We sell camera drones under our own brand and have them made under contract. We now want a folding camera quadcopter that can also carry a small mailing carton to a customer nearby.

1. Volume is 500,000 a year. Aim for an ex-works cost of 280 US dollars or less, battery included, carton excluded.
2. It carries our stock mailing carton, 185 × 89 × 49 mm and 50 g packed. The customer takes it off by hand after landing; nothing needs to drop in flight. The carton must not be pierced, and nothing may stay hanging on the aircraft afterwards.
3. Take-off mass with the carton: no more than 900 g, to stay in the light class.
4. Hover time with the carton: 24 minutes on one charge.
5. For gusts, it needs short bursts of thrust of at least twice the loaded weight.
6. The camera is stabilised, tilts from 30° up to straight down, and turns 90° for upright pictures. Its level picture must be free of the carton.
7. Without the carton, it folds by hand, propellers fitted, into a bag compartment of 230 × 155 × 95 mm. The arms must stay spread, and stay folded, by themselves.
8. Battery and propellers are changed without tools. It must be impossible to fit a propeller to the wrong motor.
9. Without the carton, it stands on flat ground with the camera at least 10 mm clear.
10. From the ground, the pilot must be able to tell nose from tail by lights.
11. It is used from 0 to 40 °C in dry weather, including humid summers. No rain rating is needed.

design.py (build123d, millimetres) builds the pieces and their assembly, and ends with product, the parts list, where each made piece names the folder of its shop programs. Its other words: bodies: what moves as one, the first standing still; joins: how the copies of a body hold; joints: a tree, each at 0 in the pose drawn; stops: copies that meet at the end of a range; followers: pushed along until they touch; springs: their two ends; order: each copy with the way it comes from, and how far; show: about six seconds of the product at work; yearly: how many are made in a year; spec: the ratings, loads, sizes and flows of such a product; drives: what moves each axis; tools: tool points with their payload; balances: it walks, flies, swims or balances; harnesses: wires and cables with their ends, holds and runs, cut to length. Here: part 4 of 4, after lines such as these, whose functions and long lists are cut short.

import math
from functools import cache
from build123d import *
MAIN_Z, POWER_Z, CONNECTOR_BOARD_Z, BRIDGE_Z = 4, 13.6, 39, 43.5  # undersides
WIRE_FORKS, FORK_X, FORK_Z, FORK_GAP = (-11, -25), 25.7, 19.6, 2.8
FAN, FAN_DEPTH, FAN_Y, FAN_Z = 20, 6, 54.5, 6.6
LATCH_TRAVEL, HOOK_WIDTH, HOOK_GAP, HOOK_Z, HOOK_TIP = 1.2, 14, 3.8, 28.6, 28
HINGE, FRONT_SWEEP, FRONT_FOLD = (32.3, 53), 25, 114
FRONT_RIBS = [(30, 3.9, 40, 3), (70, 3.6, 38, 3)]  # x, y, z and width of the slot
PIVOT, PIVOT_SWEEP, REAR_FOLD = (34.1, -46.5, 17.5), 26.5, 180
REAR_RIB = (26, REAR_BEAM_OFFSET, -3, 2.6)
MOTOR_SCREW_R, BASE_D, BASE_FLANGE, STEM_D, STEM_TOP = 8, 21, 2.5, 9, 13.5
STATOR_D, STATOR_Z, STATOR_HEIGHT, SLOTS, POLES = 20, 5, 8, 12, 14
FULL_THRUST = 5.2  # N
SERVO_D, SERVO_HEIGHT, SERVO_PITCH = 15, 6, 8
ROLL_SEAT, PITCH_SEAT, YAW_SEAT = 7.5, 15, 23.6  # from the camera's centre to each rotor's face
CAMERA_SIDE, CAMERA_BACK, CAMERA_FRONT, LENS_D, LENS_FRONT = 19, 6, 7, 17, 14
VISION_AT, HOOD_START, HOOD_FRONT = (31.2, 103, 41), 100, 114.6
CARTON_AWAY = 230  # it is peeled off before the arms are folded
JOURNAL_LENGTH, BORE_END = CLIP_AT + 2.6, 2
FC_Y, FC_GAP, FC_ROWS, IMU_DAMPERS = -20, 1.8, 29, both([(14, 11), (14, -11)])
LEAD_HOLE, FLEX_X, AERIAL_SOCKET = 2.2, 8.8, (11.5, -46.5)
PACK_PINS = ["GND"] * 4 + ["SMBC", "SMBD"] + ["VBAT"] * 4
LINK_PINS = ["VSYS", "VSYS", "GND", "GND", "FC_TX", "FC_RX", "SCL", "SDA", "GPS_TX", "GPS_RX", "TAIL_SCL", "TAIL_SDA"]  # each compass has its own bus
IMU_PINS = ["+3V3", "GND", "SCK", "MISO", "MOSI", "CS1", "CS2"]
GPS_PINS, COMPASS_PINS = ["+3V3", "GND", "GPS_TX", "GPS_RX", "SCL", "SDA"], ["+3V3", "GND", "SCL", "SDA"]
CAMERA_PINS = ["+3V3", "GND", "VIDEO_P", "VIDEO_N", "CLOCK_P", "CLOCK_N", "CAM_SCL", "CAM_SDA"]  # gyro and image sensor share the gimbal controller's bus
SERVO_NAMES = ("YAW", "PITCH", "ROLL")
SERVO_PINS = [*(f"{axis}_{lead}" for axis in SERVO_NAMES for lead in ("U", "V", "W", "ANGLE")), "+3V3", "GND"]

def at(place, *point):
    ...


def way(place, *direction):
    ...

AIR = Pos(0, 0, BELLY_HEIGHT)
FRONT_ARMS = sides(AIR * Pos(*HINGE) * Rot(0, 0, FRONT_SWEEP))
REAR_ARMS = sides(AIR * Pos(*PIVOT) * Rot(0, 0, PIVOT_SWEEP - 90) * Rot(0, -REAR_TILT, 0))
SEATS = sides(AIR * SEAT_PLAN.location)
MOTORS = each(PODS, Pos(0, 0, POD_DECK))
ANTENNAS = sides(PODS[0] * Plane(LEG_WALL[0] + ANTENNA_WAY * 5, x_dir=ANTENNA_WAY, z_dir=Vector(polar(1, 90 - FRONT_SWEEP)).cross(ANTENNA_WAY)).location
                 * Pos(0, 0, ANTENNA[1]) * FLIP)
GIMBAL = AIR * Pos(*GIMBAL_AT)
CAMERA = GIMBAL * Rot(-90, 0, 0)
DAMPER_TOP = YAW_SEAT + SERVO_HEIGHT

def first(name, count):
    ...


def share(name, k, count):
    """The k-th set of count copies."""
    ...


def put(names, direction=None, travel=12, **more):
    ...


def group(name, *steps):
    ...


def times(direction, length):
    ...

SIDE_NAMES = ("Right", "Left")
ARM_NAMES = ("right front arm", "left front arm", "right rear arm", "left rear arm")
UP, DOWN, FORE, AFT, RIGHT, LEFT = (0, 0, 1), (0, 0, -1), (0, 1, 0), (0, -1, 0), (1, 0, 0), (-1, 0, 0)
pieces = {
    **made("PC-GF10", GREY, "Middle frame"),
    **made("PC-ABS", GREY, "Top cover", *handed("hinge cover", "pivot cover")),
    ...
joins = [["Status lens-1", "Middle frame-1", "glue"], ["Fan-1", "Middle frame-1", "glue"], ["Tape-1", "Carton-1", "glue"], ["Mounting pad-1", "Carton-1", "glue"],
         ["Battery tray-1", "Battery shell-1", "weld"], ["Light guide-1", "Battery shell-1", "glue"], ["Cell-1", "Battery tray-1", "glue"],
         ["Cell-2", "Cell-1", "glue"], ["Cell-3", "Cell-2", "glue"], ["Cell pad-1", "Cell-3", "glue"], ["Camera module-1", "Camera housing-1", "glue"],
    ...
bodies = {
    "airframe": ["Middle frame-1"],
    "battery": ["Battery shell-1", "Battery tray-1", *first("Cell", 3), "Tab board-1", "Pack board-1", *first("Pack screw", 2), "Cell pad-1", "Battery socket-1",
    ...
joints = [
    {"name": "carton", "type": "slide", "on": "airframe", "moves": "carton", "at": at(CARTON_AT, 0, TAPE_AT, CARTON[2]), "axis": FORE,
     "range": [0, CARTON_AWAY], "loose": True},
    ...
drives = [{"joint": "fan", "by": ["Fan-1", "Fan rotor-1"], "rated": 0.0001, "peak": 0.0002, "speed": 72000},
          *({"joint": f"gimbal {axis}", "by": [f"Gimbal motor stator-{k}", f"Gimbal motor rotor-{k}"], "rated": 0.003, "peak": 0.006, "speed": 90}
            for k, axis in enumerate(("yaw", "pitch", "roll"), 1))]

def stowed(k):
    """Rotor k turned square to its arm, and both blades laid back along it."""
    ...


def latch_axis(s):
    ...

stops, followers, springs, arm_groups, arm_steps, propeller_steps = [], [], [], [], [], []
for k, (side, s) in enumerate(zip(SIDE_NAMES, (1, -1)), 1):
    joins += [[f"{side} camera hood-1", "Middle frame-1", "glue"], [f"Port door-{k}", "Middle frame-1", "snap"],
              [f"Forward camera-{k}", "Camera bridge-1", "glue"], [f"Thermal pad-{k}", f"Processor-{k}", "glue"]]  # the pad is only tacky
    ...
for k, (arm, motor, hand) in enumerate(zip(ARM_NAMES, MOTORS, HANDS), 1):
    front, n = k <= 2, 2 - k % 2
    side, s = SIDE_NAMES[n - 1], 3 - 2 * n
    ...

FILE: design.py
aircraft_steps = [
    *arm_groups,
    put("Middle frame-1"), *arm_steps,
    put("Status lens-1", DOWN, 14), put(["Fan-1", "Fan rotor-1"], UP, 50),
    group("core", put("Main board-1"), put([*first("Processor", 2), *first("Down camera", 2), *first("Sonar", 2), "Shield can-2"], DOWN),
          put(first("Thermal pad", 2), DOWN)),
    put("@core", DOWN), put(first("Main board screw", 4), DOWN),
    put("Camera bridge-1", UP, 16), put(first("Bridge screw", 2), UP), put(first("Forward camera", 2), FORE, 16),
    put(["Right camera hood-1", "Left camera hood-1"], FORE, 20), put(first("Compass board", 2), UP), put(first("Compass screw", 2), UP),
    group("gimbal",
          put("Yaw arm-1"), put(["Gimbal motor stator-1", "Gimbal motor rotor-1"], UP), put(share("Rotor screw", 1, 2), DOWN),
          group("pitch stage", put("Pitch arm-1"), put(["Gimbal motor stator-2", "Gimbal motor rotor-2"], RIGHT), put(share("Rotor screw", 2, 2), LEFT),
                group("roll stage", put("Camera back-1"), put(["Gimbal motor stator-3", "Gimbal motor rotor-3"], AFT), put(share("Camera screw", 1, 2), FORE),
                      group("lens", put("Camera housing-1"), put("Camera module-1", AFT, 22)), put("@lens", FORE), put(share("Camera screw", 2, 2), AFT)),
                put("@roll stage", FORE, 25), put(share("Stator screw", 2, 2), AFT)),
          put("@pitch stage", path=[times(LEFT, 1), times(DOWN, 20)]), put(share("Stator screw", 1, 2), RIGHT), put("Gimbal cap-1", RIGHT)),
    put(first("Damper", 4), UP), put("Damper plate-1", UP),
    group("nose board", put("Gimbal board-1"), put(first("Board spacer", 2), DOWN)), put("@nose board", UP),
    put("@gimbal", DOWN, 25), put(first("Gimbal board screw", 2), UP),
    group("power stack", put("Power board-1"), put(first("Pin row", 2), UP), put("Flight controller-1", UP), put(first("IMU damper", 4), UP),
          group("IMU", put("IMU board-1"), put("Shield can-1", UP), put("IMU weight-1", DOWN)), put("@IMU", UP)),
    put("@power stack", UP, 45), put(first("Power board screw", 4), UP),
    group("connector", put("Connector board-1"), put("Battery plug-1", UP)), put("@connector", UP, 20), put(first("Connector board screw", 3), UP),
    group("belly", put("Heat plate-1"), put(first("Rear foot", 2), DOWN), put(first("Foot screw", 4), UP)),
    put("@belly", DOWN), put(first("Plate screw", 8), DOWN),
    put(["Right pivot cover-1", "Left pivot cover-1"], UP, 15), *(put(f"Pivot cover screw-{k}", way(SEATS[k - 1], 0, -s, 0)) for k, s in ((1, 1), (2, -1))),
    group("lid", put("Top cover-1"), group("receiver", put("GPS board-1"), put("Patch antenna-1", UP)), put("@receiver", DOWN), put(first("GPS screw", 2), DOWN)),
    put("@lid", UP, 35), put(first("Cover screw", 6), UP), put(first("Nose screw", 4), DOWN, 22),
    put(["Right hinge cover-1", "Left hinge cover-1"], DOWN), put(first("Hinge cover screw", 2), DOWN),
]
order = [
    group("aircraft", *aircraft_steps),
    group("battery", put("Battery shell-1"), put(["Power button-1", "Light guide-1"], DOWN, 35),
          *(put(f"Battery latch-{k}", turn={**latch_axis(s), "angle": 20}, path=[times(DOWN, 30)]) for k, s in ((1, 1), (2, -1))),
          *(put(f"Latch spring-{k}", path=[[-6 * s, 0, 0], [0, 0, -22]]) for k, s in ((1, 1), (2, -1))),
          # the core is soldered in the open, tabs first, and goes into the shell as one
          group("pack core", group("cells", put("Cell-1"), put("Cell-2", UP), put("Cell-3", UP), put("Cell pad-1", UP)), put("@cells"), put("Tab board-1", FORE),
                group("pack board", put("Pack board-1"), put(["Switch-1", "Switch plunger-1"], UP), put("Battery socket-1", DOWN)), put("@pack board", UP)),
          put("@pack core", DOWN, 35), put(first("Pack screw", 2), DOWN, 30), put("Battery tray-1", DOWN, 25)),
    put("@battery"),
    put("@aircraft", DOWN, 40, aside={"Battery latch-1": [-LATCH_TRAVEL, 0, 0], "Battery latch-2": [LATCH_TRAVEL, 0, 0]}), *propeller_steps,
    put("Port door-1", RIGHT), put("Port door-2", LEFT),
    group("parcel", put("Carton-1"), put("Mounting pad-1", UP)), put("@parcel", DOWN, 20), put("Tape-1", in_place="wound"),
]


# ---- Wiring
def socket(board, ref, **more):
    return {"board": board, "ref": ref, **more}


def lead(copy, place, point, out, row, pitch):
    return {"on": copy, "by": "lead", "at": at(place, *point), "out": way(place, *out), "row": way(place, *row), "pitch": pitch}


def stuck(by, copy, place, point, along, **more):
    return {"by": by, "on": copy, "at": at(place, *point), "along": way(place, *along), **more}


def in_rib(copy, place, s, rib):
    return {"by": copy, "at": at(place, rib[0], s * rib[1], rib[2]), "along": way(place, *LEFT)}


def led(*points, s=1):
    """Where the fitter leads a run in the airframe; s = -1 on the left."""
    return [at(AIR, s * x, y, z) for x, y, z in points]


def led_in(arm, s, *points):
    return [at(arm, x, s * y, z) for x, y, z in points]


def wires(nets, start, end, size, amps, offset=0, colours=("red", "black", "white", "yellow", "blue", "green", "orange", "violet", "grey", "brown", "blue", "green")):
    return [[net, f"{start}.{k + offset}", f"{end}.{k}", f"{size} {colour}", amps] for k, (net, colour) in enumerate(zip(nets, colours), 1)]


def loom(name, after, start, end, length, points, nets, size="AWG32 PTFE", amps=0.1, cover=None, **more):
    via = ["from", length, *points, "to"]
    return {"name": name, "after": after, "ends": {"from": start, "to": end}, "runs": [{"via": via, "cover": cover} if cover else via],
            "wires": wires(nets, "from", "to", size, amps, **more)}


def motor_leads(k):
    """The ends and wires that all four arms have."""
    ends = {"motor": lead(f"Motor stator-{k}", MOTORS[k - 1], (-7.6, 0, STATOR_Z - 1.2), DOWN, FORE, 1.45),
            "bridge": socket(POWER, f"J{k}", after="Power board screw-1")}
    return ends, wires([f"M{k}{phase}" for phase in "UVW"], "bridge", "motor", "AWG20 PTFE flex", 6, colours=("grey", "white", "black"))


def front_harness(k, s):
    arm, shell, (ends, phases) = FRONT_ARMS[k - 1], f"{ARM_NAMES[k - 1].capitalize()}-1", motor_leads(k)
    return {"name": ARM_NAMES[k - 1].capitalize(), "after": f"Motor screw-{3 * k}",
            "ends": {**ends, "lamp": socket(f"Light board-{k}", "J1"), "aerial": socket(f"Antenna-{k}", "J1", out=way(ANTENNAS[k - 1], 0, 0, 1)),
                     "feed": socket(POWER, f"J{6 + k}", after="Power board screw-1"),
                     "radio": {"on": MAIN, "by": "U.FL", "at": at(AIR, s * AERIAL_SOCKET[0], AERIAL_SOCKET[1], MAIN_Z - 1.25), "out": DOWN, "row": FORE,
                               "exit": [s, 0, 0], "after": "Main board screw-1", "keyed": "each lead reaches its own side only"}},
            "holds": {"root": in_rib(shell, arm, s, FRONT_RIBS[0]), "pod": in_rib(shell, arm, s, FRONT_RIBS[1]),
                      "hull": stuck("glue", "Middle frame-1", AIR, (s * 23, 42.3, 26), DOWN, after=f"Hinge screw-{2 * k}")},  # bedded in silicone
            "runs": [["motor", 50, *led_in(arm, s, (107, 3.6, 35.8), (96, 4.5, 36)), "pod"],
                     ["lamp", 58, *led_in(arm, s, (116, 1, 35.6), (112, -0.5, 34.2), (104, 1.4, 33.8)), "pod"],
                     ["aerial", 55, *led_in(arm, s, (116, 9, 34.2), (110, 7.4, 33.8), (103, 6.2, 34)), "pod"],
                     ["pod", 41, "root"],
                     ["root", 55, *led_in(arm, s, (17, 3, 40), (10.5, -1.5, 40), (6.8, -6.5, 40), (0, -8.8, 40.5)), *led((26, 43, 40), (23, 42.4, 35), s=s), "hull"],
                     ["hull", 28, *led((21, 40, 20.5), (15, 32, 21), s=s), "bridge"],
                     ["hull", 17, *led((22.5, 40, 19.5), s=s), "feed"],
                     ["hull", 122, *led((22.5, 42, 13), (19, 35, 9.5), (18.5, 0, 9.5), (18.5, -36, 9.5), (21, -45, 7), (21, -46.5, 3), s=s), "radio"]],
            "wires": [*phases, *wires(["LAMP+", "LAMP-"], "feed", "lamp", "AWG30 PTFE", 0.02, colours=("white", "black"))],
            "cables": [{"kind": "micro coax 0.81", "d": 0.81, "from": "radio", "to": "aerial", "amps": 0.05}]}


def rear_harness(k, s):
    arm, shell, (ends, phases) = REAR_ARMS[k - 3], f"{ARM_NAMES[k - 1].capitalize()}-1", motor_leads(k)
    forks = {name: {"by": "Middle frame-1", "at": at(AIR, s * FORK_X, y, FORK_Z), "along": FORE, "after": "Power board screw-1"}
             for name, y in zip(("front fork", "rear fork"), WIRE_FORKS)}
    return {"name": ARM_NAMES[k - 1].capitalize(), "after": f"Motor screw-{3 * k}", "ends": ends,
            "holds": {"beam": in_rib(shell, arm * Rot(0, 0, s * PIVOT_SWEEP), s, REAR_RIB), **forks},
            "runs": [["motor", 83, *led_in(arm, s, (85, 42.6, -6.6)), "beam"],
                     ["beam", 95, *led_in(arm, s, (8, 6.2, -0.5), (2, 2.8, 0), (0, -3, 0), (0, -JOURNAL_LENGTH, 0)),
                      *led((11, -56.5, 18.5), (7.8, -53, 20), (9, -47, 21), (15, -41, 20.5), (19, -36, 20), (23, -31, FORK_Z), s=s), "rear fork"],
                     ["rear fork", 14.5, "front fork"],
                     ["front fork", 30, *led((24, -2, 20), (16, 4.5, 21), s=s), "bridge"]],
            "wires": phases}


POWER, MAIN, NOSE = "Power board-1", "Main board-1", "Gimbal board-1"
LAID_ON, HUNG = {"after": "Connector board screw-1", "out": (0, 0.6, 0.8)}, {"after": "Gimbal board screw-1"}
# Rails. VBAT, 11.4 V, 10 A in hover, 20 A in a climb, 28 A in bursts: cells, tab board (30 A fuse), pack board (protection, button),
#   blades, connector board, battery leads (200 degree silicone, 29 A), power board.
#   VSYS, 11.4 V, 1 A behind a 2 A fuse: link to the main board. The arm lights, which Q1 switches, have a 0.25 A fuse of their own.
#   Power board: 5 V, 0.3 A for the flight controller and 3.3 V for the speed controllers, which hold each motor to 6 A, and 14 A in bursts.
#   Main board: 1.2 V, 2.1 A for each processor, 1.8 V for their memory; 3.3 V, 0.8 A for radio, card, sensors and rear compass;
#     5 V, 0.9 A for fan, sonar and, through the flat cables, the gimbal board.
#   Gimbal board: 3.3 V, 0.6 A from a 1 A converter for cameras, front compass, GPS and angle sensors.
# Rotors 1 to 4: power board U1 to U4 with six transistors each, arm harnesses. Gimbal motors: gimbal board U2 to U4, gimbal harness.
# Fan: main board Q1. The battery's button cuts its minus line and both data lines.
harnesses = [
    front_harness(1, 1), front_harness(2, -1), rear_harness(3, 1), rear_harness(4, -1),
    # the battery's wires are soldered into the connector board on the bench; their lower ends lie on the power board, open to the iron from the bay
    loom("Battery leads", "Battery plug-1", socket("Connector board-1", "J2"), socket(POWER, "J5", **LAID_ON), 24, [], ["VBAT", "GND"], "AWG14 silicone", 20),
    loom("Battery data", "Battery plug-1", socket("Connector board-1", "J3"), socket(POWER, "J6", **LAID_ON), 27, led((-7.3, 43, 28)), PACK_PINS[4:6], "AWG30 PTFE", 0.01,
         colours=("white", "yellow")),
    loom("Link", "Power board screw-1", socket(POWER, "J9"), socket(MAIN, "J1"), 24, led((0, -52, 19), (0, -56, 17)), LINK_PINS, "AWG28 PTFE", 0.5),
    loom("IMU lead", "@IMU", socket("Flight controller-1", "J3", out=FORE), socket("IMU board-1", "J1", out=FORE), 20,
         led((0, FC_Y + 20, 17.4), (0, FC_Y + 22, 19.6), (0, FC_Y + 19, 22)), IMU_PINS, "AWG36 flex", 0.01),
    loom("Fan lead", "Main board screw-1", socket(MAIN, "J4"), lead("Fan-1", AIR, (0, FAN_Y, FAN_Z + FAN / 2), AFT, RIGHT, 1), 18, led((0, 50, 18)), ["+5V", "FAN-"]),
    loom("Rear compass lead", "Compass screw-1", socket(MAIN, "J5"), socket("Compass board-2", "J1"), 38, led((7.6, -62, 22), (7, -62.5, 33), (5.6, -66, 36)),
         [*COMPASS_PINS[:2], *(f"TAIL_{net}>{net}" for net in COMPASS_PINS[2:])]),
    loom("Front compass lead", "Gimbal board screw-1", socket(NOSE, "J7", keyed="the middle socket; the lead is dressed to it"), socket("Compass board-1", "J1"), 16,
         led((0, 109, 49.3), (-3.5, 113, 48)), COMPASS_PINS),
    *(loom(f"{side} camera lead", "Gimbal board screw-1", socket(NOSE, f"J{4 + k}", keyed="each lead reaches its own side only"),
           lead(f"Forward camera-{k}", AIR * Pos(s * VISION_AT[0], *VISION_AT[1:]), (-s * 2, 2.5, 3.2), UP, FORE, 0.7), 42,
           led((26, 106.5, 47.4), (20, 109.5, 47.8), (12, 110.5, 48.8), s=s), ["+3V3", "GND", f"{side.upper()}_P", f"{side.upper()}_N"], cover="twisted")
      for k, (side, s) in enumerate(zip(SIDE_NAMES, (1, -1)), 1)),
    loom("GPS lead", "Connector board screw-1", socket(NOSE, "J8"), socket("GPS board-1", "J1"), 78,
         led((16.5, 92, 52.3), (21, 89, 50), (24, 80, 47), (22, 68, 46), (14, 64, 44), (3, 66, 43), (-4, 68, 42.6)), GPS_PINS),
    *({"name": name, "after": "Gimbal board screw-1", "ends": {"from": socket(NOSE, f"J{k}"), "to": socket(MAIN, f"J{k + 1}")},
       "runs": [{"via": ["from", 0, *led((FLEX_X, 76.3, 49.6), (FLEX_X, 76.3, 31), (FLEX_X, 49.5, 31), (FLEX_X, 49.5, 6.1), s=s), "to"], "dressed": True}],
       "cables": [{"kind": "FFC 16-way 0.5 pitch", "from": "from", "to": "to", "amps": 0.3}]} for name, k, s in (("Gimbal flex", 1, 1), ("Video flex", 2, -1))),
    # one bundle runs from the floating board down the yaw arm, round the pitch motor and under the pitch arm; nothing ties it to the frame
    {"name": "Gimbal", "after": "Camera module-1",
     "ends": {"board": socket(NOSE, "J3", **HUNG), "video": socket(NOSE, "J4", **HUNG),
              "yaw": lead("Gimbal motor stator-1", GIMBAL, (SERVO_D / 2, 0, DAMPER_TOP - 1.7), RIGHT, FORE, 0.7) | HUNG,
              "pitch": lead("Gimbal motor stator-2", GIMBAL, (PITCH_SEAT + SERVO_HEIGHT - 1.7, 0, SERVO_D / 2), UP, FORE, 0.7) | HUNG,
              "roll": lead("Gimbal motor stator-3", GIMBAL * Rot(0, 30, 0), (SERVO_D / 2, 1.7 - ROLL_SEAT - SERVO_HEIGHT, 0), RIGHT, UP, 0.7) | HUNG,
              "camera": lead("Camera module-1", GIMBAL, (-6.5, -4.4, 0), LEFT, UP, 0.3)},
     "holds": {"arm": stuck("tape", "Yaw arm-1", GIMBAL, (19.1, -4, 14), (0, -1, 0.6), **HUNG),
               "elbow": stuck("tape", "Pitch arm-1", GIMBAL, (13.6, -10.6, -7.9), (-1, -0.4, 0), **HUNG),
               "plate": stuck("tape", "Pitch arm-1", GIMBAL, (-5.5, -14.8, -5.5), (-1, 0, 1), **HUNG),
               "notch": stuck("glue", "Camera housing-1", GIMBAL, (-CAMERA_SIDE / 2, -4.4, 0), RIGHT)},
     "runs": [["board", 25, *led((8, 83, 39.4), (12, 84, 40.4), (13, 88, 42), (12.6, 92, 43.4)), "yaw"],
              ["board", 28, *led((8, 83, 36), (15, 83, 33.5)), "arm"], ["arm", 18, "pitch"], ["elbow", 9, "roll"],
              *({"via": via, "cover": "twisted"} for via in (
                  ["video", 45, *led((-7, 83, 36), (4, 82, 34.5), (15, 83, 33.5)), "arm"],
                  ["arm", 65, *led((19, 103.5, 24.5), (18.5, 106, 18), (18, 101, 7.5), (18, 93, 5), (17, 86, 7)), "elbow"],
                  ["elbow", 22, *led((5, 80.5, 7.2), (-1, 79.2, 7.8)), "plate"],
                  ["plate", 31, *led((-12, 80, 17), (-17, 85, 20), (-15, 89.6, 17)), "notch"], ["notch", 3, "camera"]))],
     "wires": [*(wire for k, axis in enumerate(SERVO_NAMES)
                 for wire in wires(SERVO_PINS[4 * k:4 * k + 4], "board", axis.lower(), "AWG32 flex", 0.15, 4 * k, ["black"] * 4)),
               *([net, f"{start}.{pin + j}", f"{end}.{5 + j}", "AWG32 flex black", 0.01] for j, net in enumerate(SERVO_PINS[12:])
                 for start, pin, end in (("board", 13, "yaw"), ("board", 13, "pitch"), ("pitch", 5, "roll"))),
               *wires(CAMERA_PINS, "video", "camera", "AWG32 flex", 0.2, colours=["black"] * len(CAMERA_PINS))]},
]


def spin(turns):
    return {"fan": 720 * turns, **{f"rotor {k}": 360 * turns for k in range(1, 5)}}


def folds(which, angle):
    return {f"{side.lower()} {which} fold": angle for side in SIDE_NAMES}


product = {
    "name": "Folding camera quadcopter with delivery carton",
    "yearly": 500000,
    "pieces": pieces, "bodies": bodies, "joins": joins, "joints": joints, "stops": stops, "followers": followers, "springs": springs,
    "drives": drives, "harnesses": harnesses, "order": order,
    "balances": True,
    "tools": [{"on": "Camera housing-1", "at": at(CAMERA, 0, 0, LENS_FRONT), "payload_kg": 0}],
    "show": [{"light": True, "seconds": 0.3},
             {"move": {**spin(3), "gimbal pitch": -90, "gimbal yaw": -15}, "seconds": 1.5, "steady": True},
             {"move": {**spin(6), "gimbal pitch": 0, "gimbal yaw": 15, "gimbal roll": 90}, "seconds": 1.5, "steady": True},
             {"move": {"gimbal yaw": 0, "gimbal roll": 0, "carton": CARTON_AWAY}, "seconds": 1},
             {"move": {joint: angle + spin(6).get(joint, 0) for k in range(1, 5) for joint, angle in stowed(k).items()}, "seconds": 0.8},
             {"move": folds("rear", REAR_FOLD), "seconds": 1.2},
             {"move": folds("front", FRONT_FOLD), "seconds": 1}],
    "spec": {"grams": 737 + 50, "volts": 11.4, "watts": 110, "run_hours": 0.4,
             "loads": [{"on": f"Motor base-{k}", "newtons": FULL_THRUST, "way": way(MOTORS[k - 1], *UP), "at": at(MOTORS[k - 1], 0, 0, BASE_FLANGE)} for k in (1, 3)]},
}
